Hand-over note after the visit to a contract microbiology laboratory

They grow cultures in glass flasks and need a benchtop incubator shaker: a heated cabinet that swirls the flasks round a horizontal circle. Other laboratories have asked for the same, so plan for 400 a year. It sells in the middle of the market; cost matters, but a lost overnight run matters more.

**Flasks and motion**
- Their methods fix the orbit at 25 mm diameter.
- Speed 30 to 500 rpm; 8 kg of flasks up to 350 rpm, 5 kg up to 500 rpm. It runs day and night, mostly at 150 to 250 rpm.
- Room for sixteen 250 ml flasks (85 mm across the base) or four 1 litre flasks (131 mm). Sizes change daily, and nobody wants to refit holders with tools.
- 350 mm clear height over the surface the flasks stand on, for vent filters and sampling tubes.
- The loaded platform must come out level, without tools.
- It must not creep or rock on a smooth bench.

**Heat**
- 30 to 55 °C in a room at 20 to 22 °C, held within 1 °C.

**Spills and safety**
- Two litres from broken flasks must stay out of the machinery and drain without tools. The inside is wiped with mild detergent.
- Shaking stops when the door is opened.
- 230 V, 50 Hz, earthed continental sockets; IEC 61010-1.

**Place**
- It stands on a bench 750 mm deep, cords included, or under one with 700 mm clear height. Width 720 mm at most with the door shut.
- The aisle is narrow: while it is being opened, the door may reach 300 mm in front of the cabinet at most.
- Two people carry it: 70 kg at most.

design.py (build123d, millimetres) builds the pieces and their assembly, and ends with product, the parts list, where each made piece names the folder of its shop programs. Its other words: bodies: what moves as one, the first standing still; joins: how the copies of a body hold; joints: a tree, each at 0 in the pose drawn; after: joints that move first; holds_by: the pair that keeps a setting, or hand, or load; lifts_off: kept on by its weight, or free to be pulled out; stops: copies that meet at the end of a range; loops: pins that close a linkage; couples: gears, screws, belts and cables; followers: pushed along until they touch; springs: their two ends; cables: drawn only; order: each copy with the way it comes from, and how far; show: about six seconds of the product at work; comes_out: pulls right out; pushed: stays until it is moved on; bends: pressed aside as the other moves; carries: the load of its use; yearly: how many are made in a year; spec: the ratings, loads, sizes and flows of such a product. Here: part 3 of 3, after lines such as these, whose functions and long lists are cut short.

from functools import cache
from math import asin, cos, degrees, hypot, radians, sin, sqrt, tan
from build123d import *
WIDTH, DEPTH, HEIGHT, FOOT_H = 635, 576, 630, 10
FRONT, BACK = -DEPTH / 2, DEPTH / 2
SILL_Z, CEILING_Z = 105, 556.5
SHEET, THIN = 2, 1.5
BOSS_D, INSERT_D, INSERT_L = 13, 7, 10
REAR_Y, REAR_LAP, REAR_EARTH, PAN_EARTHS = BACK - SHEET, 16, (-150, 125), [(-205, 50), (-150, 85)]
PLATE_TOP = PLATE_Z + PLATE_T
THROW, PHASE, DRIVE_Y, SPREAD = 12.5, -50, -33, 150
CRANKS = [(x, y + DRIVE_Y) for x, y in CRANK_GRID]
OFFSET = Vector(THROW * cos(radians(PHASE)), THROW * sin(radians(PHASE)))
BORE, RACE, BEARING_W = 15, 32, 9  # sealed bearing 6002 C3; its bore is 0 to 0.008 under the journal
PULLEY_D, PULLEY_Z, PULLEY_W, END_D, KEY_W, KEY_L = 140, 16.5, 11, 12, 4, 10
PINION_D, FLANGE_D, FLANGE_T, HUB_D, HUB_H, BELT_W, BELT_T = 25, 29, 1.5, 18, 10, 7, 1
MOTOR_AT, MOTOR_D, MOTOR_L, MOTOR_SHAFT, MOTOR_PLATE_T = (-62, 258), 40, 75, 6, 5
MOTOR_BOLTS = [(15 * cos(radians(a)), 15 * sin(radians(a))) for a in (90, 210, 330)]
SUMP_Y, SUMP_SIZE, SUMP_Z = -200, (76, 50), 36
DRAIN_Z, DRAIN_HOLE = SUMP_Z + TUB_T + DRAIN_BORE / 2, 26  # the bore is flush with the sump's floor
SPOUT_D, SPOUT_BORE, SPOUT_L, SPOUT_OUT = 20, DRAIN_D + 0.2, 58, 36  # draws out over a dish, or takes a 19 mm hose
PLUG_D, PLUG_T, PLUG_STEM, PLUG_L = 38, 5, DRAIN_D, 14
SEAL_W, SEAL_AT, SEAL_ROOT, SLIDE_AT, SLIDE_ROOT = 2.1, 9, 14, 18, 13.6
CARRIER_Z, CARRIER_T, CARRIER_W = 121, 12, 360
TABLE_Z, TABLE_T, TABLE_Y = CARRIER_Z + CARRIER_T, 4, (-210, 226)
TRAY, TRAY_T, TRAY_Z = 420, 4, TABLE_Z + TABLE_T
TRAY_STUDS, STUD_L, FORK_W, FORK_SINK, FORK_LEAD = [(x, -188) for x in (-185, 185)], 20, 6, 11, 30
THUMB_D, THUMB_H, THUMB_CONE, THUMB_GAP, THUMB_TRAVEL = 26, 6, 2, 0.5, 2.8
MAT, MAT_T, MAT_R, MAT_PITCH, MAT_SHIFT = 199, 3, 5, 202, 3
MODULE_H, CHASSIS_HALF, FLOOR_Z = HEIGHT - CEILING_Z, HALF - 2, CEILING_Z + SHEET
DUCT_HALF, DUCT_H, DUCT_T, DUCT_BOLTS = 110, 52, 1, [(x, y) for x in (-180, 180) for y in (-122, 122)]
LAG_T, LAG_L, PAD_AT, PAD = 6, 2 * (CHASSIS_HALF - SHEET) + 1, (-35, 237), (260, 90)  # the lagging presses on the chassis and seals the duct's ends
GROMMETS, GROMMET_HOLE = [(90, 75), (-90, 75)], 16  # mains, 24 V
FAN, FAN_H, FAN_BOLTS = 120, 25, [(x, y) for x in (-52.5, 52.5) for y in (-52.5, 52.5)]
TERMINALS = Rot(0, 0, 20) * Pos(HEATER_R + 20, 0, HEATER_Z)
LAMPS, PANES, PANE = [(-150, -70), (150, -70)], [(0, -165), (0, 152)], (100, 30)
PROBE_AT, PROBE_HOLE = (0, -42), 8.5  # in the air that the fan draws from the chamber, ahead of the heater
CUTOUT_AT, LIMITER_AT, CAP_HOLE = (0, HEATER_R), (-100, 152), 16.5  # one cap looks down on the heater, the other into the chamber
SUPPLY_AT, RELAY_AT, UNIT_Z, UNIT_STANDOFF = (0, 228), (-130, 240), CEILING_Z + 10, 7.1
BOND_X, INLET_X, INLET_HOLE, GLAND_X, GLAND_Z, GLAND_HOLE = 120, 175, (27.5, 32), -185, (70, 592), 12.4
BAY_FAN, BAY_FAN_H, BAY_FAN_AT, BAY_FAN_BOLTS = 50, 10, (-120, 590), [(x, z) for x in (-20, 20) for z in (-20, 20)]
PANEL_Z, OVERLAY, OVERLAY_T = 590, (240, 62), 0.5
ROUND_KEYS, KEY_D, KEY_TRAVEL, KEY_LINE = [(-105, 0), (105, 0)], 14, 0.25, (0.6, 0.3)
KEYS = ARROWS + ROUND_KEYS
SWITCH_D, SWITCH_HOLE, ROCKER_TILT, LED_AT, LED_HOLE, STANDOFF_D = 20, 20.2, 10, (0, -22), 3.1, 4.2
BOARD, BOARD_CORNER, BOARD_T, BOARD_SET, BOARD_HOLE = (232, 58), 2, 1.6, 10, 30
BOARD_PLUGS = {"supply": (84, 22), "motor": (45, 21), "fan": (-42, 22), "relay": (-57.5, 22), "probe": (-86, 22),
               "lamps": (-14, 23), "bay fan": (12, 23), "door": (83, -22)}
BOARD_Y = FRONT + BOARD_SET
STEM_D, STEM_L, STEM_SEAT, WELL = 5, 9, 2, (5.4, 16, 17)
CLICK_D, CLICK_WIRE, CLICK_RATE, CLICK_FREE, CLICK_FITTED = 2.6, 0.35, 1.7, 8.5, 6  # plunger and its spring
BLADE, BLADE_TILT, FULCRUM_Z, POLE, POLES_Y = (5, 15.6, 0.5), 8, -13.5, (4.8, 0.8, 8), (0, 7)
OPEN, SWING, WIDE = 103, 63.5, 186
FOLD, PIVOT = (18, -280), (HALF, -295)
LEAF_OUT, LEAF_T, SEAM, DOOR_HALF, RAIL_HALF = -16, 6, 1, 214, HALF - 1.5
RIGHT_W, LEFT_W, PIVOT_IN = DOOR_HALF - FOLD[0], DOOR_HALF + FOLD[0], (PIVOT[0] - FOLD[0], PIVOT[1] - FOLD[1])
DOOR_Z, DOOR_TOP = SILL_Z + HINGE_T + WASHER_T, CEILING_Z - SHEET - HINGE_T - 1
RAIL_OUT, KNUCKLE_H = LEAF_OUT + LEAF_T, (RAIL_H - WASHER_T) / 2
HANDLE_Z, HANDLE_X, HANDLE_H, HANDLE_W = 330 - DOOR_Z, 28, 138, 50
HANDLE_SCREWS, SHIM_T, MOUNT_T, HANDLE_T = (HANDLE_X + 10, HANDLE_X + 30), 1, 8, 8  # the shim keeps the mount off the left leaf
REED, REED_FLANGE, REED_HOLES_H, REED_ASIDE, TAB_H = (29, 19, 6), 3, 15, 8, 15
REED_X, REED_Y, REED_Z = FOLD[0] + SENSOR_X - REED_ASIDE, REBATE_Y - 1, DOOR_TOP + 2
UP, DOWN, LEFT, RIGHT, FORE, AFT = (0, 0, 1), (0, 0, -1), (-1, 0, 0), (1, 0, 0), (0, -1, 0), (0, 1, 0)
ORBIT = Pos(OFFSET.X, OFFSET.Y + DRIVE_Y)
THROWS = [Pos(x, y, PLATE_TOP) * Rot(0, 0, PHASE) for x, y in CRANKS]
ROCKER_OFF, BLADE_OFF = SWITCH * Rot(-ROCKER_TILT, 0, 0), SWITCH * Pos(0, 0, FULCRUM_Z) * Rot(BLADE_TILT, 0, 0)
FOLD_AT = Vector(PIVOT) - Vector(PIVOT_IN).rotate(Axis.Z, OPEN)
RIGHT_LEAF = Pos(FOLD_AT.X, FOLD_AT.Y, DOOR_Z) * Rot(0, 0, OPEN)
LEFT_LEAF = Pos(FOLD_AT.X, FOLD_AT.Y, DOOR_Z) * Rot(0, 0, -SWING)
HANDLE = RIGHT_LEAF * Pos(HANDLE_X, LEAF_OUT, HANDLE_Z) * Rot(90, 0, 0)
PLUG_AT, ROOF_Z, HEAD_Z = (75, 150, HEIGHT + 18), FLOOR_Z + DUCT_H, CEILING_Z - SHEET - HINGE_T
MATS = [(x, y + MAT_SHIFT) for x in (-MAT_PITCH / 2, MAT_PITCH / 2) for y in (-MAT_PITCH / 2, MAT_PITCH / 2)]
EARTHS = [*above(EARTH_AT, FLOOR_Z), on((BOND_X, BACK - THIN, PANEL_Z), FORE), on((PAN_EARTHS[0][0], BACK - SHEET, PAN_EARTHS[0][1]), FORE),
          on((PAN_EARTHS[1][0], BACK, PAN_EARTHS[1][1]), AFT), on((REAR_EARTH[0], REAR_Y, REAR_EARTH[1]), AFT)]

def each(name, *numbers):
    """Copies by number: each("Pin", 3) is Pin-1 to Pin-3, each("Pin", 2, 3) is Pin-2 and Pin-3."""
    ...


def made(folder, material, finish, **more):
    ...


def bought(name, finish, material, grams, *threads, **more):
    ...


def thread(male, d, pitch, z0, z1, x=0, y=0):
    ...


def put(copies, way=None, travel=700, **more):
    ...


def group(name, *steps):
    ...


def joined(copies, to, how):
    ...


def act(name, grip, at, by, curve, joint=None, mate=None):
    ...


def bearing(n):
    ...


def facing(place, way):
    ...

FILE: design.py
def cable(d, colour, *points):
    p = [Vector(q) for q in points]
    ways = [(p[min(i + 1, len(p) - 1)] - p[max(i - 1, 0)]).normalized() for i in range(len(p))]
    return {"d": d, "finish": f"{colour} rubber", "through": [["frame", list(q), list(w)] for q, w in zip(p, ways)]}


def twin(*points):
    """A pair of thin cores side by side."""
    return [cable(1.6, colour, *[Vector(p) + (x, 0, 0) for p in points]) for colour, x in (("red", 1.25), ("black", -1.25))]


def board_plug(name):
    x, z = BOARD_PLUGS[name]
    return [(x, BOARD_Y + BOARD_T + away, PANEL_Z + z) for away in (1, 20)]


def over_duct(x):
    """A wire's way from the front bay to the rear bay."""
    return [(x, y, OVER) for y in (-DUCT_HALF - 20, DUCT_HALF + 20)]


def through_grommet(n, aside=0):
    return [(GROMMETS[n][0], GROMMETS[n][1] + aside, z) for z in (OVER - 2, ROOF_Z - 8)]


def thermostat_tabs(at, z):
    return [(at[0], at[1] + y, z + 10) for y in (-9, 9)]


OVER, LOW = ROOF_Z + LAG_T + 5, FLOOR_Z + 12
INLET_TABS = {pole: (INLET_X + x, BACK - 24, PANEL_Z + z) for pole, x, z in (("L", 7, -8), ("N", -7, 2), ("PE", 0, 8))}
SUPPLY_TABS = {pole: (SUPPLY_AT[0] + 58, SUPPLY_AT[1] + y, UNIT_Z + 30) for pole, y in (("L", 38), ("N", 28), ("PE", 18), ("DC", -30))}
SWITCH_TABS = [(0, FRONT + 27, PANEL_Z + z) for z in POLES_Y]
RELAY_TABS = [(RELAY_AT[0] + x, RELAY_AT[1] + y, UNIT_Z + 24) for x, y in ((15, 14), (15, -14), (-15, 0))]
CUTOUT_TABS, LIMITER_TABS = thermostat_tabs(CUTOUT_AT, ROOF_Z), thermostat_tabs(LIMITER_AT, FLOOR_Z)
HEATER_TABS = [(Pos(0, 0, FLOOR_Z) * TERMINALS * Pos(0, y)).position for y in (-7, 0, 7)]
EARTH_TAB, BONDS_TAB, COVER_TAB, PAN_TAB, STRAP_TAB, WALL_TAB = [(place * Pos(0, 4, 1)).position for place in EARTHS]
FAN_TAB, LAMP_TABS = (0, FAN / 2 - 0.5, LOW), [(x, y + 26, FLOOR_Z + 6) for x, y in LAMPS]
FAN_LEAD = [*board_plug("fan"), over_duct(-60)[0], (-80, 50, OVER), *through_grommet(1, 0.6), (-82, 84, LOW), (-10, 72, LOW), FAN_TAB]
SOCKET_TAB, PLUG_TAB = [(GLAND_X, BACK + y, GLAND_Z[1]) for y in (-10, 47)]
COIL = [(x + a * cos(radians(t)), y + b * sin(radians(t)), HEIGHT + z) for x, y, a, b, z in ((15, 135, 112, 125, 4), (45, 105, 88, 85, 11), (-5, 150, 88, 110, 18))
        for t in range(45, 405, 45)]
DOWNLEAD = [PLUG_TAB, *[(GLAND_X, BACK + y, z) for y, z in ((62, GLAND_Z[1] - 20), (45, GLAND_Z[1] - 120), (45, GLAND_Z[0] + 40), (24, GLAND_Z[0]), (-10, GLAND_Z[0]))]]

# Leads in and over the duct are silicone; the pan's earth is a core of the motor cable
CABLES = [
    # The coiled cord, then the mains circuit, the earths and the 24 V side
    cable(7, "black", (INLET_X, BACK + 47, PANEL_Z + 4), (INLET_X, BACK + 62, PANEL_Z + 20), (INLET_X - 30, BACK + 20, HEIGHT + 6), *COIL[1:],
          (85, 230, HEIGHT + 20), (PLUG_AT[0] - 15.5, PLUG_AT[1] + 58, PLUG_AT[2])),
    cable(2.5, "brown", INLET_TABS["L"], (INLET_X + 20, 230, 600), *over_duct(195)[::-1], (30, -235, 586), SWITCH_TABS[0]),
    cable(2.5, "brown", SWITCH_TABS[1], (20, -230, 600), *over_duct(45), (50, 250, 614), SUPPLY_TABS["L"]),
    cable(2.5, "brown", SUPPLY_TABS["L"], (0, 266, 612), (-100, 260, 606), RELAY_TABS[0]),
    cable(2.5, "brown", RELAY_TABS[1], (-108, 195, 602), LIMITER_TABS[1]),
    cable(2.5, "brown", LIMITER_TABS[0], (-85, 134, 595), (-30, 132, OVER), (-5, 116, OVER), CUTOUT_TABS[1]),
    cable(2.5, "brown", CUTOUT_TABS[0], (10, 66, OVER), (72, 70, OVER), *through_grommet(0, -1.2), (118, 62, 600), (120, 34, 597), HEATER_TABS[0]),
    cable(2.5, "blue", HEATER_TABS[2], (108, 56, 597), *through_grommet(0, 1.2)[::-1], (100, 132, OVER), (150, 240, 600), INLET_TABS["N"]),
    cable(2.5, "blue", INLET_TABS["N"], (120, 250, 610), SUPPLY_TABS["N"]),
    cable(2.5, "green", INLET_TABS["PE"], (INLET_X, 240, 595), EARTH_TAB),
    cable(2.5, "green", BONDS_TAB, (105, 235, 608), SUPPLY_TABS["PE"]),
    cable(2.5, "green", BONDS_TAB, (BOND_X + 5, 245, PANEL_Z), COVER_TAB),
    cable(2.5, "green", BONDS_TAB, (120, 224, 580), (115, 200, 600), (106, 132, OVER), *through_grommet(0), (113, 58, 602), (115, 43, 597), HEATER_TABS[1]),
    cable(2.5, "green", BONDS_TAB, (118, 222, 585), (95, 212, 616), (-160, 205, 616), (GLAND_X, 250, 598), SOCKET_TAB),
    cable(2.5, "green", *DOWNLEAD, (GLAND_X - 8, 262, 60), PAN_TAB),
    cable(2.5, "green", STRAP_TAB, (REAR_EARTH[0] + 14, BACK + 8, SILL_Z), WALL_TAB),
    cable(5, "grey", *board_plug("supply"), *over_duct(120), (70, 180, 614), SUPPLY_TABS["DC"]),
    *twin(*board_plug("relay"), *over_duct(-115), (-118, 200, 614), (-140, 230, 606), RELAY_TABS[2]),
    *twin(*board_plug("bay fan"), *over_duct(-40), (-90, 240, 618), (BAY_FAN_AT[0], BACK - THIN - 5, BAY_FAN_AT[1] + BAY_FAN / 2)),
    *twin(*board_plug("probe"), over_duct(-20)[0], (PROBE_AT[0], PROBE_AT[1] - 15, OVER + 2), (*PROBE_AT, ROOF_Z + 6)),
    *twin(*board_plug("door"), (125, -245, 575), (REED_X, REED_Y + 6, REED_Z + REED[1] + 9), (REED_X, REED_Y - REED_FLANGE / 2, REED_Z + REED[1])),
    *twin(*FAN_LEAD), cable(1.6, "yellow", *[Vector(p) + (0, 0.6, 1) for p in FAN_LEAD]),
    *twin(*board_plug("lamps"), over_duct(-75)[0], (-90, 50, OVER), *through_grommet(1, -1), (-122, 55, LOW + 10), (-135, -20, LOW), LAMP_TABS[0]),
    *twin(LAMP_TABS[0], (-130, -32, LOW), (-70, -80, LOW), (70, -80, LOW), (130, -32, LOW), LAMP_TABS[1]),
    cable(6, "black", *board_plug("motor"), *over_duct(GLAND_X), (GLAND_X, BACK - 40, GLAND_Z[1]), SOCKET_TAB),
    cable(6, "black", *DOWNLEAD, (GLAND_X + 40, MOTOR_AT[1], GLAND_Z[0]), (MOTOR_AT[0] - MOTOR_D / 2, MOTOR_AT[1], GLAND_Z[0] + 10)),
]

BLACK, DARK, STEEL = "black paint", "#3a3e43 paint", "stainless steel"
DC01, S235, V2A, ALU, ALU_SHEET = "steel DC01", "mild steel S235", "stainless steel 304", "aluminium 6061-T6", "aluminium 5052-H32"
MOTOR_NAME, TACT = "brushless motor 24 V 50 W 3200 rpm with driver and tacho", "tact switch 6 x 6 x 10, 1.6 N"
ROCKER = f"round rocker switch 20 mm 250 V 6 A, 25 N mm, with spring {CLICK_RATE} N/mm, free length {CLICK_FREE}"

# The screws of drive, table, posts, sides, rear wall and brackets go in with thread locker
SCREWS = {"ISO7380 M3x6": ["Board screw"], "ISO7380 M3x10": ["Motor screw"], "ISO7380 M4x10": ["Collar screw", "Retainer screw", "Unit screw"],
          "ISO7380 M4x6": ["Hatch screw", "Sill screw", "Guide screw"], "ISO7380 M4x8": ["Module screw", "Hinge screw", "Lap screw with thread lock"], "ISO7380 M4x14": ["Handle screw"],
          "CLINCH M4": ["Clinch nut"], "ISO10511 M4": ["Lock nut"], "STUD M5x20": ["Tray stud"], "ISO4035 M5": ["Keeper nut"], "TAPPING 4.2x9.5": ["Fan screw"],
          "ISO7380 M5x12": ["Side screw", "Bracket screw", "Head screw", "Wall screw"], "ISO10642 M5x20": ["Housing screw"], "ISO7380 M8x16": ["Port plug", "Tension screw"],
          "ISO7380 M8x20": ["Post screw"], "ISO7380 M8x10": ["Anchor screw"], "STANDOFF M4x10": ["Unit standoff"],
          "ISO10642 M4x12": ["Table screw", "Stop screw"], "ISO10642 M6x20": ["Weight screw"], "ISO4026 M4x6": ["Set screw"], "ISO4035 M8": ["Port nut", "Probe nut"],
          "ISO4032 M4": ["Earth nut"], "STUD M4x12": ["Stud", "Earth stud"], "STANDOFF M3x10": ["Standoff"], "GLAND M12": ["Cable gland"], "ISO4035 M12x1.5": ["Gland nut"],
          "ISO2338 4x20": ["Lower pivot", "Upper pivot"], "NYLON M4": ["Fold washer", "Pivot washer", "Collar washer"],
          "MAGNET 5x5": ["Catch magnet", "Sensor magnet"], "BEARING 6002": ["Inner ring", "Outer ring"], "ORING 13.5x1.5": ["Plug seal", "Spout seal"]}
UNDONE, STRAIGHT, TRAY_OUT = THUMB_TRAVEL / 0.8 * 360, OPEN + SWING, 480
RIGHT_IN, LEFT_IN = facing(RIGHT_LEAF, AFT), facing(LEFT_LEAF, AFT)
RIGHT_OUT, LEFT_OUT = facing(RIGHT_LEAF, FORE), facing(LEFT_LEAF, FORE)
HANDLE_GRIP = list((HANDLE * Pos(-HANDLE_W + 4, 0, SHIM_T + MOUNT_T + HANDLE_T / 2)).position)
LIPS = [["Door seal-1", "Side-1"], ["Door seal-2", "Side-2"], *[[f"{side} stop seal-{n}", f"{side} rail-{n}"] for side in ("Left", "Right") for n in (1, 2)]]
CATCH = [*each("Catch magnet", 4), *LIPS]
CRANK_COPIES = ["Main crank-1", *each("Idler crank", 4)]
ROCKER_TIP = (ROCKER_OFF * Pos(0, -5, 4)).position
CLICK_ENDS = [list((ROCKER_OFF * Pos(0, 0, z)).position) for z in (STEM_SEAT, STEM_SEAT - CLICK_FITTED)]
PLUG_GRIP = (0, FRONT - THIN - PLUG_T / 2, DRAIN_Z)
MAT_SPOT = (ORBIT * Pos(*MATS[0], TRAY_Z + TRAY_T + MAT_T)).position

product = {
    "name": "Benchtop incubator shaker",
    "yearly": 400,
    "pieces": {
        "Side": made("side", "bakelite", "#c39a5b paint"),
        "Side grille": made("side_grille", V2A, STEEL),
        "Base pan": made("base_pan", DC01, BLACK),
        "Belt hatch": made("belt_hatch", DC01, BLACK),
        "Post": made("post", S235, "zinc steel"),
        "Rear wall": made("rear_wall", ALU_SHEET, "#c9ccc4 paint"),
        "Module bracket": made("module_bracket", V2A, STEEL),
        "Base plate": made("base_plate", S235, "zinc steel"),
        "Bearing housing": made("bearing_housing", ALU, "aluminium"),
        "Bearing spacer": made("bearing_spacer", ALU, "aluminium"),
        "Distance sleeve": made("distance_sleeve", "stainless steel 303", STEEL),
        "Main crank": made("main_crank", "stainless steel 303", STEEL),
        "Idler crank": made("idler_crank", "stainless steel 303", STEEL),
        "Counterweight": made("counterweight", S235, "zinc steel"),
        "Drive pulley": made("drive_pulley", ALU, "aluminium"),
        "Motor pulley": made("motor_pulley", ALU, "aluminium"),
        "Motor plate": made("motor_plate", S235, "zinc steel"),
        "Drip tray": made("drip_tray", "ABS", "black plastic"),
        "Drain tube": made("drain_tube", "ABS", "black plastic"),
        "Drain spout": made("drain_spout", "acetal (POM)", "#2b2d30 plastic"),
        "Drain plug": made("drain_plug", "acetal (POM)", "#2b2d30 plastic"),
        "Carrier": made("carrier", ALU, "aluminium"),
        "Bearing cushion": made("bearing_cushion", "silicone", "black rubber"),
        "Bearing retainer": made("bearing_retainer", V2A, STEEL),
        "Table": made("table", ALU_SHEET, "black anodised aluminium"),
        "Thumb nut": made("thumb_nut", "stainless steel 303", STEEL),
        "Tray stop": made("tray_stop", ALU, "aluminium"),
        "Tray guide": made("tray_guide", ALU, "aluminium"),
        "Tray": made("tray", ALU_SHEET, "aluminium"),
        "Sticky mat": made("sticky_mat", "rubber", "#0b6b45 rubber"),  # a tacky elastomer
        "Module chassis": made("module_chassis", DC01, DARK),
        "Module cover": made("module_cover", DC01, DARK),
        "Air duct": made("air_duct", V2A, STEEL),
        "Roof lagging": made("roof_lagging", "foam", "#b8553a rubber"),  # all the lagging is closed-cell silicone, good for 200 C
        "Wall lagging": made("wall_lagging", "foam", "#b8553a rubber"),
        "Floor lagging": made("floor_lagging", "foam", "#b8553a rubber"),
        "Ceiling pane": made("ceiling_pane", "PC", "white plastic"),
        "Overlay": made("overlay", "PC", "#33363c plastic"),
        "Display window": made("display_window", "acrylic", "#401c20 clear plastic"),
        "Control board": made("control_board", "FR4", "green plastic"),
        "Sill stop": made("sill_stop", DC01, BLACK),
        "Head rail": made("head_rail", DC01, BLACK),
        "Hinge plate": made("hinge_plate", V2A, STEEL),
        "Right leaf": made("right_leaf", "acrylic", "#5a4f6e clear plastic"),
        "Left leaf": made("left_leaf", "acrylic", "#5a4f6e clear plastic"),
        "Right rail": made("right_rail", ALU, "black anodised aluminium"),
        "Left rail": made("left_rail", ALU, "black anodised aluminium"),
        "Door seal": made("door_seal", "rubber EPDM", "#b9bcbe rubber"),
        "Fold seal": made("fold_seal", "rubber EPDM", "black rubber"),
        "Left stop seal": made("left_stop_seal", "rubber EPDM", "black rubber"),
        "Right stop seal": made("right_stop_seal", "rubber EPDM", "black rubber"),
        "Handle shim": made("handle_shim", "acrylic", "black plastic"),
        "Handle mount": made("handle_mount", "acrylic", "black plastic"),
        "Handle": made("handle", "acrylic", "#ee5a1c plastic"),
        **{name: {"bought": size} for size, names in SCREWS.items() for name in names},
        "Leaf screw": {"bought": "ISO7380 M4x14", "finish": "blackened steel"},
        "Leaf washer": {"bought": "NYLON M4", "finish": "black plastic"},
        "Cover screw": {"bought": "ISO7380 M4x6", "finish": "blackened steel"},
        "Reed screw": {"bought": "ISO7380 M3x6", "finish": STEEL, "material": V2A},  # A2: it hangs in the chamber's damp air
        "Insert": bought("bonded brass insert M5 x 10", "brass", "brass", 2, thread(False, 5, 0.8, 0, -INSERT_L)),
        "Hose nipple": bought("bulkhead hose nipple M8 for 6 mm hose", STEEL, V2A, 10, thread(True, 8, 1.25, 0, -16)),
        "Foot": bought("machine foot 40 x 10 with stud M8 x 10", "black rubber", "steel", 28, thread(True, 8, 1.25, FOOT_H, FOOT_H + 10)),
        "Ball knob": bought("ball knob 25 with stud M5 x 12", "black plastic", "bakelite", 16, thread(True, 5, 0.8, 0, -12)),
        "Circlip": bought("circlip DIN 471 15 x 1", STEEL, "spring steel", 1, flexible=True),
        "Pulley circlip": bought("circlip DIN 471 12 x 1", STEEL, "spring steel", 1, flexible=True),
        "Fold pin": bought("headed dowel pin 4 m6 x 20", STEEL, V2A, 2.4),
        "Parallel key": bought("parallel key DIN 6885 A 4 x 4 x 10", "steel", "steel", 1),
        "Motor": bought(MOTOR_NAME, "black paint", "steel", 430, *[thread(False, 3, 0.5, 0, 7, x, y) for x, y in MOTOR_BOLTS]),
        "Motor shaft": bought(MOTOR_NAME, "steel", "steel", 12),
        "Belt": bought("endless flat belt 7 x 1 x 860", "black rubber", "rubber", 8),
        "Shaft seal": bought("shaft seal DIN 3760 A 19 x 27 x 6 FKM", "black rubber", "rubber FKM", 3),
        "Rim sealant": bought("elastic MS-polymer sealant", "black rubber", "rubber", 40),
        "Drain grommet": bought("grommet 26 x 20", "black rubber", "rubber EPDM", 2),
        "Pillar": bought("hex spacer M4 x 70 female-female", "zinc steel", "steel", 22, thread(False, 4, 0.7, 0, 12), thread(False, 4, 0.7, 70, 58)),
        "Fan": bought("axial fan 120 x 25 with tacho, 24 V 5 W, for 90 C", "black plastic", "aluminium", 260),
        "Bay fan": bought("axial fan 50 x 10, 24 V 1 W", "black plastic", "PBT-GF30 V0", 18),
        "Heater": bought("finned ring heater 230 V 500 W with insulated terminals", STEEL, V2A, 380),
        "Thermal cut-out": bought("thermal cut-out 120 C 250 V 10 A, manual reset, insulated", "black plastic", "bakelite", 8),
        "Chamber limiter": bought("thermal cut-out 75 C 250 V 10 A, manual reset, insulated", "black plastic", "bakelite", 8),
        "Power supply": bought("enclosed power supply 230 V to 24 V 100 W with mounting brackets", "aluminium", "aluminium", 340),
        "Heater relay": bought("solid-state relay 230 V 10 A with finger guard", "black plastic", "PBT-GF30 V0", 80),
        "Lamp": bought("oven lamp 24 V 5 W in its holder", "white plastic", "glass", 40),
        "Plenum gasket": bought("self-adhesive silicone foam tape 4 x 3", "black rubber", "foam", 4),
        "Temperature probe": bought("Pt100 probe 4 x 24 with thread M8", STEEL, V2A, 10, thread(True, 8, 1.25, 0, -7)),
        "Toothed washer": bought("toothed lock washer DIN 6798 A 4.3", "zinc steel", "spring steel", 0.2),
        "Grommet": bought("membrane grommet 16, closing on a bundle of 4 to 6", "black rubber", "silicone", 2),
        "Light pipe": bought("light pipe 3 x 3.5", "clear", "PC", 0.1),
        "Drive socket": bought("panel socket M12, 4 poles and earth, 4 A", "zinc steel", "brass", 14, thread(True, 12, 1.5, 0, -10), thread(True, 12, 1, 3, 13)),
        "Drive plug": bought("cable plug M12, 4 poles and earth, 4 A", "black plastic", "PA6", 15, thread(False, 12, 1, 5, 13)),
        "Key switch": bought(TACT, "black plastic", "PA6", 0.3),
        "Key plunger": bought(TACT, "black plastic", "PA6", 0.1),
        "Mains switch": bought(ROCKER, "black plastic", "PA6 V0", 4),
        "Rocker": bought(ROCKER, "black plastic", "PA6 V0", 1),
        "Rocker spring": bought(ROCKER, "steel", "spring steel", 0.05),
        "Rocker plunger": bought(ROCKER, "white plastic", "PA6 V0", 0.05),
        "Contact blade": bought(ROCKER, "brass", "brass", 0.4),
        "Mains inlet": bought("mains inlet IEC 60320 C14 with fuse 5 x 20 T4 A, snap-in", "black plastic", "PA6 V0", 18),
        "Cord connector": bought("mains cord connector IEC 60320 C13", "black plastic", "PVC", 25),
        "Mains plug": bought("mains cord plug CEE 7/7", "black plastic", "PVC", 45),
        "Reed switch": bought("flange reed switch 29 x 19 x 6, closes at 2.5 mT (25 AT), 24 V 0.5 A", "black plastic", "PA6", 3),
    },
    "bodies": {
        "frame": ["Base pan-1"],
        "crank": ["Main crank-1", "Counterweight-1", *each("Weight screw", 2), "Drive pulley-1", "Parallel key-1", "Pulley circlip-1",
                  "Inner ring-1", "Inner ring-6", "Inner ring-11", "Distance sleeve-1", "Circlip-1", "Circlip-6"],
        **{f"idler {n}": [f"Idler crank-{n}", *[f"Inner ring-{n + k}" for k in (1, 6, 11)], f"Distance sleeve-{n + 1}",
                          f"Circlip-{n + 1}", f"Circlip-{n + 6}"] for n in range(1, 5)},
        "rotor": ["Motor shaft-1", "Motor pulley-1", "Set screw-1"],
        "table": ["Carrier-1", "Table-1", *each("Outer ring", 11, 15), *each("Bearing cushion", 4), *each("Bearing retainer", 5), *each("Retainer screw", 15),
                  *each("Table screw", 8), "Tray stop-1", *each("Stop screw", 2), *each("Tray guide", 2), *each("Guide screw", 4)],
        "tray": ["Tray-1", *each("Sticky mat", 4), *each("Tray stud", 2), *each("Keeper nut", 2)],
        **{f"thumb nut {n}": [f"Thumb nut-{n}"] for n in (1, 2)},
        "right leaf": ["Right leaf-1", *each("Right rail", 2), *each("Leaf screw", 4), *each("Leaf washer", 4), *each("Fold pin", 2), *each("Fold washer", 2),
                       "Lower pivot-1", "Upper pivot-1", "Pivot washer-1", *each("Catch magnet", 2), "Sensor magnet-1", "Door seal-1", "Fold seal-1",
                       "Handle shim-1", "Handle mount-1", "Handle-1", *each("Handle screw", 2), *each("Leaf washer", 9, 10)],
        "left leaf": ["Left leaf-1", *each("Left rail", 2), *each("Leaf screw", 5, 8), *each("Leaf washer", 5, 8), *each("Catch magnet", 3, 4), "Door seal-2"],
        "spout": ["Drain spout-1"],
        "plug": ["Drain plug-1", "Plug seal-1"],
        "rocker": ["Rocker-1", "Rocker spring-1"],
        "rocker plunger": ["Rocker plunger-1"],
        "contact": ["Contact blade-1"],
        **{f"key {n}": [f"Key plunger-{n}"] for n in range(1, 7)},
    },
    "joins": [
        *joined(each("Insert", 20), ["Side-1"] * 10 + ["Side-2"] * 10, "glue"),
        *joined(each("Side grille", 2), each("Side", 2), "glue"),
        *joined(each("Outer ring", 15), each("Bearing housing", 5) * 2 + ["Carrier-1"] + each("Bearing cushion", 4), "press"),
        *joined(each("Bearing cushion", 4), "Carrier-1", "press"),
        *joined(each("Shaft seal", 5), each("Bearing housing", 5), "press"),
        *joined(each("Inner ring", 15), CRANK_COPIES * 3, "press"),  # a push fit between shoulder and circlip
        *joined(each("Circlip", 10), CRANK_COPIES * 2, "snap"),
        ["Pulley circlip-1", "Main crank-1", "snap"],
        ["Drain tube-1", "Drip tray-1", "glue"],  # solvent cement
        *joined(["Drip tray-1", "Side-1", "Side-2", "Rear wall-1", "Sill stop-1"], "Rim sealant-1", "glue"),
        *joined(each("Tray stud", 2), "Tray-1", "press"),  # self-clinching, with a flush head
        *joined(each("Keeper nut", 2), each("Tray stud", 2), "glue"),  # thread locker
        *joined(each("Sticky mat", 4), "Tray-1", "glue"),  # they cling by their own tack and peel off
        *joined(each("Plenum gasket", 2) + each("Ceiling pane", 2) + ["Floor lagging-1"], "Module chassis-1", "glue"),
        *joined(each("Wall lagging", 2) + ["Roof lagging-1"], "Air duct-1", "glue"),
        *joined([*each("Earth stud", 2), *each("Stud", 20), *each("Clinch nut", 8), *each("Unit standoff", 4)], "Module chassis-1", "press"),
        *joined(each("Stud", 21, 24), ["Air duct-1"] * 2 + ["Head rail-1"] * 2, "press"),
        *joined(each("Earth stud", 4, 5) + each("Clinch nut", 9, 20), "Base pan-1", "press"),
        *joined(["Earth stud-6", *each("Clinch nut", 21, 22)], "Rear wall-1", "press"),
        *joined(["Overlay-1", *each("Display window", 2), "Light pipe-1"], "Module cover-1", "glue"),
        *joined([*each("Standoff", 8), "Earth stud-3"], "Module cover-1", "press"),
        *joined(["Mains switch-1", "Mains inlet-1"], "Module cover-1", "snap"),
        *joined(each("Key switch", 6), "Control board-1", "solder"),
        ["Cord connector-1", "Mains inlet-1", "press"],  # a plug, held by its contacts and pulled out by hand
        ["Mains plug-1", "Module cover-1", "rests"],
        *joined([*each("Fold pin", 2), "Lower pivot-1", "Upper pivot-1"], each("Right rail", 2) * 2, "press"),
        *joined([*each("Catch magnet", 4), "Sensor magnet-1"], [*each("Right rail", 2), *each("Left rail", 2), "Right rail-2"], "glue"),
        *joined([*each("Door seal", 2), "Fold seal-1"], ["Right leaf-1", "Left leaf-1", "Right leaf-1"], "glue"),
        *joined(each("Left stop seal", 2) + each("Right stop seal", 2), ["Sill stop-1", "Head rail-1"] * 2, "glue"),
        ["Handle-1", "Handle mount-1", "glue"],
    ],
    "joints": [
        {"name": "orbit", "type": "hinge", "on": "frame", "moves": "crank", "at": [*CRANKS[0], PLATE_TOP + BEARING_W], "axis": UP},
        {"name": "motor", "type": "hinge", "on": "frame", "moves": "rotor", "at": [*MOTOR_AT, PLATE_TOP + 15], "axis": UP},
        {"name": "table", "type": "hinge", "on": "crank", "moves": "table", "at": [OFFSET.X, OFFSET.Y + DRIVE_Y, CARRIER_Z + 4], "axis": UP},
        *[{"name": f"idler {n}", "type": "hinge", "on": "frame", "moves": f"idler {n}", "at": [*CRANKS[n], PLATE_TOP + BEARING_W], "axis": UP} for n in range(1, 5)],
        *[{"name": f"thumb nut {n}", "type": "screw", "on": "tray", "moves": f"thumb nut {n}", "at": list((ORBIT * Pos(*at, TABLE_Z)).position), "axis": DOWN,
           "pitch": 0.8, "range": [0, UNDONE]} for n, at in enumerate(TRAY_STUDS, 1)],
        # The guides keep the loaded tray level to 330 mm out; the pull first brings the cranks to the front, which centres it in the opening
        {"name": "tray", "type": "slide", "on": "table", "moves": "tray", "at": [OFFSET.X, OFFSET.Y + DRIVE_Y, TRAY_Z], "axis": FORE,
         "range": [0, TRAY_OUT], "lifts_off": True, "comes_out": True,
         "after": {"fold": STRAIGHT, "door": WIDE - OPEN, "orbit": -90 - PHASE, **{f"thumb nut {n}": UNDONE for n in (1, 2)}}},
        {"name": "door", "type": "hinge", "on": "frame", "moves": "right leaf", "at": [*PIVOT, DOOR_Z], "axis": UP, "range": [-OPEN, WIDE - OPEN],
         "holds_by": "hand", "after": {"fold": STRAIGHT}},
        {"name": "fold", "type": "hinge", "on": "right leaf", "moves": "left leaf", "at": [FOLD_AT.X, FOLD_AT.Y, DOOR_Z + KNUCKLE_H], "axis": UP,
         "range": [STRAIGHT - 180, STRAIGHT + 3.5], "holds_by": "hand", "after": {"door": 40}},
        {"name": "spout", "type": "slide", "on": "frame", "moves": "spout", "at": [0, FRONT, DRAIN_Z], "axis": FORE, "range": [0, SPOUT_OUT],
         "holds_by": ["Spout seal-1", "Drain spout-1"]},
        {"name": "drain", "type": "slide", "on": "spout", "moves": "plug", "at": [0, FRONT, DRAIN_Z], "axis": FORE, "range": [0, 20], "comes_out": True,
         "holds_by": ["Plug seal-1", "Drain spout-1"], "after": {"spout": SPOUT_OUT}},
        {"name": "mains", "type": "hinge", "on": "frame", "moves": "rocker", "at": [0, FRONT - OVERLAY_T, PANEL_Z], "axis": RIGHT, "range": [0, 2 * ROCKER_TILT],
         "holds_by": ["Rocker plunger-1", "Contact blade-1"]},
        {"name": "rocker plunger", "type": "slide", "on": "rocker", "moves": "rocker plunger", "at": CLICK_ENDS[1], "axis": facing(ROCKER_OFF, UP), "range": [0, 1]},
        {"name": "contact", "type": "hinge", "on": "frame", "moves": "contact", "at": list(BLADE_OFF.position), "axis": LEFT, "range": [0, 2 * BLADE_TILT]},
        *[{"name": f"key {n}", "type": "slide", "on": "frame", "moves": f"key {n}", "at": [x, BOARD_Y - 3, PANEL_Z + z], "axis": AFT, "range": [0, KEY_TRAVEL]}
          for n, (x, z) in enumerate(KEYS, 1)],
    ],
    "stops": [{"joint": "door", "at": -OPEN, "between": ["Catch magnet-3", "Sill stop-1"]}, {"joint": "door", "at": WIDE - OPEN, "between": ["Right leaf-1", "Side-1"]},
              {"joint": "tray", "at": 0, "between": ["Tray-1", "Tray stop-1"]}, {"joint": "spout", "at": SPOUT_OUT, "between": ["Drain spout-1", "Drain grommet-1"]},
              *[{"joint": "mains", "at": at, "between": ["Rocker-1", "Mains switch-1"]} for at in (0, 2 * ROCKER_TILT)]],
    "loops": [{"between": ["table", f"idler {n}"], "at": [CRANKS[n][0] + OFFSET.X, CRANKS[n][1] + OFFSET.Y, CARRIER_Z + 4], "axis": UP} for n in range(1, 5)],
    "couples": [{"follows": "motor", "drive": "orbit", "between": ["Motor pulley-1", "Drive pulley-1"], "belt": "Belt-1"}],
    "followers": [{"joint": "contact", "between": ["Contact blade-1", "Rocker-1"], "pushed": True},
                  {"joint": "rocker plunger", "between": ["Rocker plunger-1", "Contact blade-1"], "toward": -1}],
    "springs": [{"copy": "Rocker spring-1", "from": ["rocker", CLICK_ENDS[0]], "to": ["rocker plunger", CLICK_ENDS[1]]}],
    "bends": [*LIPS, ["Fold seal-1", "Left leaf-1"]],
    "cables": CABLES,
    "order": [
        put("Base pan-1"),
        put("Cable gland-1", AFT), put("Gland nut-1", FORE, 30),
        put("Earth stud-4", AFT), put("Toothed washer-4", FORE, 30), put("Earth nut-4", FORE, 30),
        put("Earth stud-5", FORE, 30), put("Toothed washer-5", AFT), put("Earth nut-5", AFT),
        put(each("Clinch nut", 9, 14), path=[[0, 0, -10], [0, 60, 0], [0, 0, 200]]), put(each("Clinch nut", 15, 20), UP),
        put("Drain grommet-1", FORE), put("Drain spout-1", AFT, 80),
        *[step for n, inward, outward, fittings in ((1, LEFT, RIGHT, each("Port plug", 2)), (2, RIGHT, LEFT, ["Port plug-3", "Hose nipple-1"])) for step in (
            group(f"side {n}", put(f"Side-{n}"), put(each("Insert", 10 * n - 9, 10 * n), inward), put(f"Side grille-{n}", inward),
                  put(fittings, outward), put(each("Port nut", 2 * n - 1, 2 * n), inward)),
            put(f"@side {n}", outward), put(each("Side screw", 4 * n - 3, 4 * n), inward, 40))],
        *[group(f"bearing unit {n}", put(f"Bearing housing-{n}"), put(bearing(n + 5), DOWN), put(f"Bearing spacer-{n}", DOWN),
                put(f"Distance sleeve-{n}", DOWN), put(bearing(n), DOWN), put(f"Shaft seal-{n}", UP)) for n in range(1, 6)],
        group("motor unit", put("Motor plate-1"), put(["Motor-1", "Motor shaft-1"], UP), put(each("Motor screw", 3), DOWN),
              put("Motor pulley-1", DOWN), put("Set screw-1", RIGHT)),
        group("carrier unit", put("Carrier-1"), put(each("Bearing cushion", 4), DOWN), *[put(bearing(n), DOWN) for n in range(11, 16)],
              put(each("Bearing retainer", 5), DOWN), put(each("Retainer screw", 15), DOWN)),
        group("table top", put("Table-1"), put("Tray stop-1", UP), put(each("Stop screw", 2), UP),
              put("Tray guide-1", RIGHT), put("Tray guide-2", LEFT), put(each("Guide screw", 4), DOWN)),
        group("drive", put("Base plate-1"), put(each("Post", 8), DOWN), put(each("Post screw", 8), UP),
              *[put(f"@bearing unit {n}", UP) for n in range(1, 6)], put(each("Housing screw", 15), DOWN),
              put("@motor unit", UP), put("Drip tray-1", UP), put(each("Collar washer", 5), UP), put(each("Collar screw", 5), UP),
              put(CRANK_COPIES, UP), put(each("Circlip", 5), DOWN),
              put("Parallel key-1", facing(THROWS[0], RIGHT), 30), put("Drive pulley-1", DOWN), put("Pulley circlip-1", DOWN),
              put("Counterweight-1", UP), put(each("Weight screw", 2), UP), put("@carrier unit", UP), put(each("Circlip", 6, 10), UP),
              put("Belt-1", in_place="wound"),  # endless, rolled on over the flanges with the motor slid forward
              put(each("Tension screw", 2), DOWN)),
        put("@drive", UP), put(each("Anchor screw", 4) + each("Foot", 4) + ["Belt hatch-1"], DOWN), put(each("Hatch screw", 6), DOWN),
        put("@table top", path=[[0, 0, 40], [-OFFSET.X, 0, 0], [0, 0, 700]]),  # lowered midway between the sides, then moved over the carrier
        put(each("Table screw", 8), UP),
        group("tube unit", put("Drain tube-1"), put("Spout seal-1", FORE)), put("@tube unit", FORE),
        group("plug unit", put("Drain plug-1"), put("Plug seal-1", AFT)), put("@plug unit", FORE),
        group("wall unit", put("Rear wall-1"), put(["Earth stud-6", *each("Clinch nut", 21, 22)], FORE), put("Toothed washer-6", AFT), put("Earth nut-6", AFT)),
        put("@wall unit", UP), put(["Ball knob-1", "Wall screw-1"], LEFT, 40), put(["Ball knob-2", "Wall screw-2"], RIGHT, 40), put(each("Lap screw with thread lock", 2), AFT),
        put(["Sill stop-1", "Hinge plate-1"], UP), put(each("Sill screw", 4) + each("Hinge screw", 2), UP), put("Rim sealant-1", in_place="poured"),
        put(["Left stop seal-1", "Right stop seal-1"], FORE),
        group("tray with mats", put("Tray-1"), put(each("Tray stud", 2), UP), put(each("Sticky mat", 4), UP)), put("@tray with mats", FORE),
        put(each("Thumb nut", 2), path=[[0, 0, -15], [0, -18, 0], [0, 0, 10], [0, -300, 0]]), put(each("Keeper nut", 2), path=[[0, 0, -3.5], [0, -300, 0]]),
        put(each("Module bracket", 2), LEFT, 60), put(each("Bracket screw", 2), LEFT, 40),
        put(each("Module bracket", 3, 4), RIGHT, 60), put(each("Bracket screw", 3, 4), RIGHT, 40),
        group("left half", put("Left leaf-1"), put(each("Left rail", 2), LEFT_IN), put(each("Leaf washer", 5, 8), LEFT_OUT), put(each("Leaf screw", 5, 8), LEFT_OUT),
              put(each("Catch magnet", 3, 4), LEFT_IN), put("Door seal-2", facing(LEFT_LEAF, LEFT))),
        group("door", put("Right leaf-1"), put(each("Right rail", 2), RIGHT_IN), put(each("Leaf washer", 4), RIGHT_OUT), put(each("Leaf screw", 4), RIGHT_OUT),
              put("Handle shim-1", RIGHT_OUT), put("Handle mount-1", RIGHT_OUT), put(each("Leaf washer", 9, 10), RIGHT_IN), put(each("Handle screw", 2), RIGHT_IN),
              put("Handle-1", RIGHT_OUT), put(each("Catch magnet", 2), RIGHT_IN), put("Door seal-1", facing(RIGHT_LEAF, RIGHT)), put("Fold seal-1", facing(RIGHT_LEAF, LEFT)),
              put("Lower pivot-1", DOWN), put(["Upper pivot-1", "Sensor magnet-1"], UP), put(each("Fold washer", 2), UP, 15),
              put("@left half", LEFT_OUT), put("Fold pin-1", path=[[0, 0, 30], [0, -300, 0]]), put("Fold pin-2", UP)),
        put("Pivot washer-1", UP), put("@door", UP),
        group("head unit", put("Head rail-1"), put(each("Stud", 23, 24), UP), put("Hinge plate-2", DOWN), put(each("Lock nut", 19, 20), DOWN),
              put(["Left stop seal-2", "Right stop seal-2"], FORE)),
        put("@head unit", UP), *[put(each("Head screw", n, n + 1), path=[[x, 0, 0], [0, 0, -20], [0, -700, 0]]) for n, x in ((1, -150), (3, 150))],
        group("board unit", put("Control board-1"), *[put([f"Key switch-{n}", f"Key plunger-{n}"], FORE) for n in range(1, 7)]),
        group("cover unit", put("Module cover-1"), put(each("Standoff", 8), FORE), put("Overlay-1", FORE), put([*each("Display window", 2), "Light pipe-1"], FORE),
              put("@board unit", AFT, 60), put(each("Board screw", 8), AFT, 30),
              put(["Mains switch-1", "Rocker-1", "Rocker spring-1", "Rocker plunger-1", "Contact blade-1"], FORE),
              put(["Mains inlet-1", "Drive socket-1"], AFT), put(["Gland nut-2", "Bay fan-1"], FORE, 30), put(each("Fan screw", 4), AFT),
              put("Earth stud-3", AFT), put("Toothed washer-3", FORE, 30), put("Earth nut-3", FORE, 30)),
        group("duct unit", put("Air duct-1"), put(each("Stud", 21, 22), DOWN), put(["Thermal cut-out-1", "Temperature probe-1", *each("Grommet", 2)], UP),
              put(each("Lock nut", 17, 18), UP), put("Probe nut-1", DOWN)),
        group("module", put("Module chassis-1"), put([*each("Earth stud", 2), *each("Stud", 20), *each("Unit standoff", 4)], DOWN), put(each("Clinch nut", 8), UP),
              put(each("Toothed washer", 2), UP), put(each("Earth nut", 2), UP), put(["Fan-1", "Floor lagging-1"], UP),
              *[put(f"Lock nut-{n}", path=[[0, 0, 8], [x, y, 0], [0, 0, 100]]) for n, (x, y) in enumerate(FAN_BOLTS, 1)],
              put(["Heater-1", "Chamber limiter-1", "Power supply-1", "Heater relay-1", *each("Lamp", 2), *each("Ceiling pane", 2)], UP),
              put("Reed switch-1", FORE), put(each("Reed screw", 2), FORE),
              put(each("Lock nut", 5, 12) + each("Unit screw", 4), UP), put("@duct unit", UP), put(each("Lock nut", 13, 16) + each("Pillar", 4), UP),
              put(each("Wall lagging", 2), UP), put("Roof lagging-1", UP), put("@cover unit", UP), put(each("Cover screw", 4), UP),
              put("Plenum gasket-1", RIGHT), put("Plenum gasket-2", LEFT)),
        put("@module", FORE), put(each("Module screw", 4), path=[[0, 0, -60], [0, -700, 0]]),
        put(each("Module screw", 5, 8), path=[[0, 0, -60], [-200, 0, 0], [0, -700, 0]]), put(["Drive plug-1", "Cord connector-1"], AFT), put("Mains plug-1", UP),
    ],
    "show": [{"move": {"fold": STRAIGHT}, "seconds": 0.9}, {"move": {"door": -OPEN}, "seconds": 1}, {"move": {"mains": 2 * ROCKER_TILT}, "seconds": 0.3},
             {"light": True, "seconds": 0.3}, {"move": {"orbit": 2160}, "seconds": 4, "steady": True}],
    "carries": [{"on": ["Tray-1"], "newtons": 100}],  # the full load runs to 400 rpm, with flasks over 250 ml in clamps
    "spec": {
        "size": [WIDTH, None, None], "grams": 63000, "volts": 230, "watts": 600, "rpm": 550, "hot": {"Heater-1": 230},
        "range_c": [25, 65],  # there is no cooler: from 5 degrees over the room
        "wetted": ["Tray-1", "Table-1", "Sticky mat-1", "Drip tray-1", "Drain tube-1", "Drain spout-1", "Drain plug-1"], "meets": ["water"],
        "work": [{"drive": "orbit", "by": "motor", "out": "table", "travel": 360, "newtons": 300, "rated": 150 * PULLEY_D / PINION_D}],
        "flows": [{"of": "water", "bar": 0, "in": [0, SUMP_Y, DRAIN_Z], "out": [0, FRONT - SPOUT_OUT - PLUG_T - 4, DRAIN_Z],
                   "open": {"spout": SPOUT_OUT, "drain": 20}, "shut": {"spout": 0, "drain": 0}, "bore": 5}],
        "acts": [
            act("switch on", "Rocker-1", ROCKER_TIP, ["Rocker spring-1", ["Rocker plunger-1", "Contact blade-1"]],
                [[0, 0], [0.5, 25], [9, 16], [11, -3], [19.5, -10], [20, 15]], "mains"),
            act("door open", "Handle-1", HANDLE_GRIP, CATCH, [[-OPEN, 28], [0.3 - OPEN, 9], [1 - OPEN, 2], [4 - OPEN, 0.5], [WIDE - OPEN, 0.5]], "door"),
            act("fold door", "Left leaf-1", (LEFT_LEAF * Pos(20 - LEFT_W, LEAF_OUT, HANDLE_Z)).position, [], [[STRAIGHT, 0.3], [0, 0.3]], "fold"),
            act("undo thumb nut", "Thumb nut-1", (ORBIT * Pos(*TRAY_STUDS[0], TABLE_Z - THUMB_GAP - THUMB_H / 2)).position,
                ["preload, set by hand"], [[0, 0], [2, 500], [30, 10], [UNDONE, 10]], "thumb nut 1"),
            act("draw tray out", "Tray-1", (OFFSET.X, OFFSET.Y + DRIVE_Y - TRAY / 2 + 7, TRAY_Z + TRAY_T / 2), ["weight", ["Tray-1", "Table-1"]],
                [[0, 0], [0.5, 10], [TRAY / 2, 8], [TRAY, 4], [TRAY + 1, 0], [TRAY_OUT, 0]], "tray"),
            act("press flask on mat", "Sticky mat-1", MAT_SPOT, ["adhesive"], [[0, 0], [0.3, 15]], mate="250 ml flask"),
            act("door close", "Handle-1", HANDLE_GRIP, CATCH, [[0, 0.5], [4 - OPEN, 0.5], [1 - OPEN, 0], [0.3 - OPEN, -7], [-OPEN, -25]], "door"),
            act("key press", "Key plunger-1", (KEYS[0][0], FRONT, PANEL_Z + KEYS[0][1]), ["snap dome of the bought switch", "foil over it"],
                [[0, 0], [0.15, 3.2], [0.2, 2.9], [KEY_TRAVEL, 4.5]], "key 1"),
            act("peel flask off mat", "Sticky mat-1", MAT_SPOT, ["adhesive"], [[0, 0], [0.5, 20], [3, 12], [5, 2]], mate="250 ml flask"),
            act("draw drain spout out", "Drain plug-1", PLUG_GRIP, [["Spout seal-1", "Drain spout-1"], "grease"], [[0, 0], [0.3, 6], [1, 4], [SPOUT_OUT, 4]], "spout"),
            act("pull drain plug", "Drain plug-1", PLUG_GRIP, [["Plug seal-1", "Drain spout-1"]],
                [[0, 0], [0.3, 16], [1, 12], [SEAL_AT - THIN, 12], [SEAL_AT + 1, 0.1], [20, 0.1]], "drain"),
        ],
    },
}
